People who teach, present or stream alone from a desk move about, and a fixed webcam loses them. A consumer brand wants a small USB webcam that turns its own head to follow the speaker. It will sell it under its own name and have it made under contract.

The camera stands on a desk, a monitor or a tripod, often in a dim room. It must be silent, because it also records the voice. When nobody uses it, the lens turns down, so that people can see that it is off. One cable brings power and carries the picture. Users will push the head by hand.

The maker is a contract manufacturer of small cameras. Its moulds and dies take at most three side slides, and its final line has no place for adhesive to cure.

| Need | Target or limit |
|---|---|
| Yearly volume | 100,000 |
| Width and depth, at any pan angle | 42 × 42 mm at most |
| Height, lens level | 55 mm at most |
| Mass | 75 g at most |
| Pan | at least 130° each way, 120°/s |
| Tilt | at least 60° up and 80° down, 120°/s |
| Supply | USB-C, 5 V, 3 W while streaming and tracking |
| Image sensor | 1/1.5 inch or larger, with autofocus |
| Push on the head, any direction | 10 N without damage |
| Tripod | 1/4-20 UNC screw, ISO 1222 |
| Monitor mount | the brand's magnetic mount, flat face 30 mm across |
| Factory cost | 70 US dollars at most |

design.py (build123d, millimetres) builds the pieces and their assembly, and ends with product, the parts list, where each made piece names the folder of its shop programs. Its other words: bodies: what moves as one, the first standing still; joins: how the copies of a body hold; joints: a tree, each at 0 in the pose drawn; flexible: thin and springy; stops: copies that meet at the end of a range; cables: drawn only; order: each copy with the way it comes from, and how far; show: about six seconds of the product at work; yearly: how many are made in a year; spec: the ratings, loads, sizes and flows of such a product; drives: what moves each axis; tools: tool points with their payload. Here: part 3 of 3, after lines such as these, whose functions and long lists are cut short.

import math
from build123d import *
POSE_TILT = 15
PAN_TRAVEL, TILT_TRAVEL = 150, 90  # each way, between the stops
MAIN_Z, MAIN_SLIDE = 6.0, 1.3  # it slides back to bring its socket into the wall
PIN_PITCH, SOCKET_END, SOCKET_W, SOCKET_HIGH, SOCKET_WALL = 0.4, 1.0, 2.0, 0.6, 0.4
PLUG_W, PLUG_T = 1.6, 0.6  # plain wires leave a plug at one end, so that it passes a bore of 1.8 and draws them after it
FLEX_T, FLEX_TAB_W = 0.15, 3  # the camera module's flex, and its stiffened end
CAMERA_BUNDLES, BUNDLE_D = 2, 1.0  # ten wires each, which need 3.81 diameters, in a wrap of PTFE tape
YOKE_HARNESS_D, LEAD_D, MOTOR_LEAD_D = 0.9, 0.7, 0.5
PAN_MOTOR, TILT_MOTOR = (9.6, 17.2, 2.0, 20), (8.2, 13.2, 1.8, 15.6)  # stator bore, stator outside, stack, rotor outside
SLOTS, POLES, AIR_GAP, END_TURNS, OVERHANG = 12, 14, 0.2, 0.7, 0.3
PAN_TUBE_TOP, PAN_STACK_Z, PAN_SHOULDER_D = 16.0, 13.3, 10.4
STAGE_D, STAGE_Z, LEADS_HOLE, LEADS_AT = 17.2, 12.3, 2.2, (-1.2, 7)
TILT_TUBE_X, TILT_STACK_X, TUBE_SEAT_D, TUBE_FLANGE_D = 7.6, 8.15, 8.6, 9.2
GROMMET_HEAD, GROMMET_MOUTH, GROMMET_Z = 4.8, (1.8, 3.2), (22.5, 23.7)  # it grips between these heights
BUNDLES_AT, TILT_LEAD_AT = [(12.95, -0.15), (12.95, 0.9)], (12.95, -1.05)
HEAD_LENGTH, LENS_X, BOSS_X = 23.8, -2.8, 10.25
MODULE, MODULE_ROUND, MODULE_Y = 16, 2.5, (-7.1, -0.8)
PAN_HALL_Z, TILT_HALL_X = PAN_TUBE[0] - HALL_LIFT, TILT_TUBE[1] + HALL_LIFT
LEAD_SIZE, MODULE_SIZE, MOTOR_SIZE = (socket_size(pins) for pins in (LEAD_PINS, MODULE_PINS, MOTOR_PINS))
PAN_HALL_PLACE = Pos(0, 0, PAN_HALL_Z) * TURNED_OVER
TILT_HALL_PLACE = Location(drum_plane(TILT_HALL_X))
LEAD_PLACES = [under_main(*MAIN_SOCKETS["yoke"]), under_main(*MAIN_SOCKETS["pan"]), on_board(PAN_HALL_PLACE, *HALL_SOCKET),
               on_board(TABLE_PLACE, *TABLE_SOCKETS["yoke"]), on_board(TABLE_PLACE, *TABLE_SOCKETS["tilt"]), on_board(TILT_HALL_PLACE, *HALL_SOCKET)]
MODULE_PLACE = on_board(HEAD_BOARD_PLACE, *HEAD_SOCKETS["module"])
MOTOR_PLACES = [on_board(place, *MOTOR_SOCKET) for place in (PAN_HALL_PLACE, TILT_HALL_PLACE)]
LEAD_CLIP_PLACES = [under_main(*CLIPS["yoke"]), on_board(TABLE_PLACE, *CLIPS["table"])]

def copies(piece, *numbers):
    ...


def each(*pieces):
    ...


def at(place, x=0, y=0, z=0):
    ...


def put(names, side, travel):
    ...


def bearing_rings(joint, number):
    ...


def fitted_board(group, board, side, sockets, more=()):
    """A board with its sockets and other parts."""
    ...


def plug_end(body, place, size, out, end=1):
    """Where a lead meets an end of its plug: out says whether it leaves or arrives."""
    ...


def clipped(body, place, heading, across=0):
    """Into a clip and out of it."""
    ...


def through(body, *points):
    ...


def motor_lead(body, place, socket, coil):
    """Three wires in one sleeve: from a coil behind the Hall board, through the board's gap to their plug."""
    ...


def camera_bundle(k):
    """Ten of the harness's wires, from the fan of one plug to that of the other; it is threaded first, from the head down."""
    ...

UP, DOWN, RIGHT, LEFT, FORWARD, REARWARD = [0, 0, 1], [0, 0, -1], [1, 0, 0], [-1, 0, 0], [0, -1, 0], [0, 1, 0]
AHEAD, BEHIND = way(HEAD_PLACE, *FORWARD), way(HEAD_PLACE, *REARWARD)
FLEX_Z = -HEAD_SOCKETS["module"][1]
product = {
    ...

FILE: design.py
    # Rails: VBUS 5 V from the USB host, through a 2 A fuse and a soft-start switch, is +5V. On the main board two step-down converters make
    #   +1V1 (1.1 A) and +3V3 (0.15 A there, 0.29 A for the head), and a regulator +1V8. From +3V3 the head board makes the sensor's 1.25, 1.8 and 2.8 V and the
    #   focus motor's own 2.8 V; the turntable board makes its +3V3 from +5V.
    # Pan motor, 0.25 A peak: bridge U8 on +5V, pan lead, Hall board-1, motor lead. Its two opposed pairs of Hall sensors return by the pan lead to the controller U7.
    # Tilt motor, 0.2 A peak: bridge U9 on +5V, yoke harness, turntable board, tilt lead, Hall board-2, motor lead. Its Hall sensors return likewise.
    # Microphones and status LEDs: turntable board, yoke harness, processor U1.
    # Camera and inertial sensor: module flex, head board, micro-coaxial harness through both shafts, processor U1. Four wires share its 0.29 A;
    #   two more and all twenty shields are the return.
    # There is no brake, fan or stop button; the controller puts both bridges to sleep on a stall or a fault.
    "cables": [
        *[camera_bundle(k) for k in range(CAMERA_BUNDLES)],
        {"d": YOKE_HARNESS_D, "finish": "grey rubber", "through": [  # yoke harness, 12 wires
            plug_end("base", LEAD_PLACES[0], LEAD_SIZE, 1), *clipped("base", LEAD_CLIP_PLACES[0], -1),
            *through("base", ((5.62, 0.48, 6.28), (-0.87, 0.01, 0.5)), ((3.6, 1.02, 6.82), (-0.92, 0.42, -0.01)), ((-0.52, 0.44, 10.06), (-0.05, -0.14, 0.98))),
            *through("yoke", ((0.04, 0.72, 13.34), (0.24, 0.03, 0.97)), ((0.16, 0.74, 16.94), (-0.13, 0.03, 0.99)), ((-2.72, -0.38, 19.7), (-0.96, -0.28, -0.03))),
            *clipped("yoke", LEAD_CLIP_PLACES[1], -1), plug_end("yoke", LEAD_PLACES[3], LEAD_SIZE, -1)]},
        {"d": LEAD_D, "finish": "grey rubber", "through": [  # pan lead, 8 wires, round the main board's front edge
            plug_end("base", LEAD_PLACES[1], LEAD_SIZE, 1),
            *through("base", ((8.6, -9.05, 7.5), UP), ((8.6, -6.9, 9.65), REARWARD), ((8.6, -2, 8.5), (-0.1, 1, -0.3))),
            plug_end("base", LEAD_PLACES[2], LEAD_SIZE, -1)]},
        {"d": LEAD_D, "finish": "grey rubber", "through": [  # tilt lead, 8 wires
            plug_end("yoke", LEAD_PLACES[4], LEAD_SIZE, 1),
            *through("yoke", ((11.24, -2.2, 19.78), (0.83, 0.54, 0.16)), *[((*TILT_LEAD_AT, z), UP) for z in GROMMET_Z], ((13.32, -0.82, 25.94), (0.17, 0.26, 0.95)),
                     ((13.36, -0.1, 28.16), (-0.06, 0.29, 0.95)), ((13.64, 0.44, 30.46), (0.47, 0.21, 0.86)), ((15.4, 2.5, 32.26), (0.15, 0.92, 0.36))),
            plug_end("yoke", LEAD_PLACES[5], LEAD_SIZE, -1, -1)]},
        {"d": FLEX_T, "finish": "orange plastic", "through": [
            *through("head", ((LENS_X - MODULE / 2, -1.2, FLEX_Z), LEFT), *[((x, y, FLEX_Z), REARWARD) for x, y in ((-11.7, -0.3), (-11.7, 2.6), (-12, 7.55))]),
            ["head", at(MODULE_PLACE, 0, -FLEX_TAB_W / 2, SOCKET_HIGH + PLUG_T / 2), RIGHT]]},
        motor_lead("base", PAN_HALL_PLACE, MOTOR_PLACES[0], (LEADS_AT[0], -LEADS_AT[1], PAN_HALL_Z - PAN_STACK_Z + END_TURNS)),
        motor_lead("yoke", TILT_HALL_PLACE, MOTOR_PLACES[1], (-1, -5.6, TILT_STACK_X + TILT_MOTOR[2] + END_TURNS - TILT_HALL_X)),
    ],
    "order": [
        fitted_board("head board", "Head board-1", BEHIND, each("Module socket") + copies("Camera socket", 2) + copies("Camera clip", 2)),
        {"group": "camera", "steps": [{"put": ["Module bracket-1"]}, put(copies("Dowel", 1, 2), BEHIND, 6), put(each("Camera module", "Lens barrel", "Front lens"), AHEAD, 6)]},
        {"group": "tilt shaft", "steps": [{"put": ["Tilt shaft-1"]}, put("Tilt liner-1", RIGHT, 12)]},
        {"group": "head", "steps": [  # before the camera goes in, the harness comes through the shaft, plug first, and is led back through the bulkhead; its tail then leads through each piece that goes on the shafts
            {"put": ["Head shell-1"]}, put("@tilt shaft", RIGHT, 10), put("Tilt rotor-1", RIGHT, 10), put("@camera", AHEAD, 20), put("@head board", BEHIND, 8),
            put(["Camera plug-2", "Module plug-1"], BEHIND, 6), put("Plug bracket-1", BEHIND, 6), put(copies("Head screw", 1, 2), BEHIND, 15), put("Lens gasket-1", AHEAD, 8),
            put("Lens surround-1", AHEAD, 8), put("Red ring-1", AHEAD, 4), put("Window-1", AHEAD, 4), put("Rear cover-1", BEHIND, 5)]},
        fitted_board("tilt Hall", "Hall board-2", RIGHT, copies("Lead socket", 6) + copies("Motor socket", 2)),
        fitted_board("turntable board", "Turntable board-1", UP, copies("Lead socket", 4, 5) + copies("Lead clip", 2),
                     [put(copies("Microphone", 1, 2, 3), UP, 4), put(copies("Microphone boot", 1, 2, 3), UP, 4)]),
        {"group": "pan shaft", "steps": [{"put": ["Pan shaft-1"]}, put("Pan liner-1", DOWN, 12)]},
        {"group": "hub", "steps": [
            {"put": ["Pan hub-1"]}, put("@pan shaft", DOWN, 10), put("Pan rotor-1", DOWN, 10), put("@turntable board", UP, 5), put(copies("Short screw", 5, 6), UP, 5),
            put(copies("Lead plug", 4, 5), UP, 4), put(copies("Plug pad", 4, 5), UP, 4)]},
        {"group": "tilt collar", "steps": [{"put": ["Tilt collar-1"]}, put("Encoder magnet-2", RIGHT, 4)]},
        {"group": "yoke", "steps": [
            {"put": ["Yoke-1"]}, {"put": ["Light guide-1"], "path": [[0, 2.2, 0], [0, 0, -8]]}, put("Tilt bearing tube-1", LEFT, 8),
            put(bearing_rings("Tilt", 2), LEFT, 8), put(each("Tilt stator", "Tilt windings"), LEFT, 8), put("@head", LEFT, 12),
            put("Tilt spacer-1", RIGHT, 10), put("Tilt wave washer-1", RIGHT, 8), put(bearing_rings("Tilt", 1), RIGHT, 8), put("@tilt collar", RIGHT, 8),
            put("@tilt Hall", RIGHT, 8), put(copies("Short screw", 3, 4), RIGHT, 8), put("@hub", DOWN, 10), put(copies("Middle screw", 4, 5, 6), DOWN, 10),
            put(["Lead plug-6", "Motor plug-2"], RIGHT, 5), put(copies("Hall plug pad", 3, 4), RIGHT, 4),
            {"put": ["Grommet-1"], "path": [[0, 0, 2.3], [-4.5, 0, 0], [0, -20, 0]]},
            {"put": ["Arm cover-1"], "path": [[-0.7, 0, 0], [0, -20, 0]]}, put("Drum cap-1", RIGHT, 5), {"put": ["Grille-1"], "path": [[0, 0, 0.8], [0, 20, 0]]}]},
        fitted_board("pan Hall", "Hall board-1", DOWN, copies("Lead socket", 3) + copies("Motor socket", 1)),
        {"group": "pan collar", "steps": [{"put": ["Pan collar-1"]}, put("Encoder magnet-1", DOWN, 4)]},
        {"group": "carrier", "steps": [{"put": ["Pan carrier-1"]}, put(bearing_rings("Pan", 2), UP, 8), put(each("Pan stator", "Pan windings"), UP, 8), put("Lead bush-1", DOWN, 4)]},
        {"group": "can", "steps": [{"put": ["Shield can-1"]}, put("Thermal pad-1", UP, 4)]},
        fitted_board("main board", "Main board-1", DOWN, each("Processor", "Camera socket", "Camera clip", "Lead clip") + copies("Lead socket", 1, 2) + copies("Shield clip", 1, 2, 3, 4),
                     [put("USB socket-1", UP, 5), put("@can", DOWN, 4)]),
        {"group": "insert", "steps": [{"put": ["Tripod insert-1"]}, put("Insert cap-1", UP, 3)]},
        {"group": "cover", "steps": [
            {"put": ["Bottom cover-1"]}, put("@insert", UP, 8), put("Mount plate-1", DOWN, 4), put("Thermal pad-2", UP, 4), put(copies("Plug pad", 1, 2, 3), UP, 4)]},
        {"put": ["Base shell-1"]},
        put("@carrier", DOWN, 15), put(copies("Long screw", 1, 2, 3), DOWN, 15),
        put("@yoke", UP, 15), put("Pan spacer-1", DOWN, 12), put("Pan wave washer-1", DOWN, 10), put(bearing_rings("Pan", 1), DOWN, 10), put("@pan collar", DOWN, 10),
        put("@pan Hall", DOWN, 10), put(copies("Short screw", 1, 2), DOWN, 10), put(["Lead plug-3", "Motor plug-1"], DOWN, 8), put(copies("Hall plug pad", 1, 2), DOWN, 6),
        {"put": ["@main board"], "path": [[0, -MAIN_SLIDE, 0], [0, 0, -10]]}, put(copies("Middle screw", 1, 2, 3), DOWN, 10),  # the harnesses hang through its window
        put(copies("Short screw", 7, 8), DOWN, 10), put(each("Camera plug") + copies("Lead plug", 1, 2), DOWN, 4),
        put("@cover", DOWN, 6), put(copies("Long screw", 4, 5, 6, 7), DOWN, 8), put("Foot pad-1", DOWN, 4),
    ],
    "show": [
        {"move": {"pan": -55, "tilt": -10}, "seconds": 0.7},
        {"move": {"pan": 100, "tilt": 30}, "seconds": 2.0},
        {"move": {"pan": 0, "tilt": -TILT_TRAVEL - POSE_TILT}, "seconds": 1.8},
        {"move": {"pan": 0, "tilt": 0}, "seconds": 1.4},
    ],
    "spec": {"size": [37, 37, None], "grams": 63, "volts": 5, "watts": 3, "mates": [["Tripod insert-1", "1/4-20"]]},  # 49 high with the head level
}
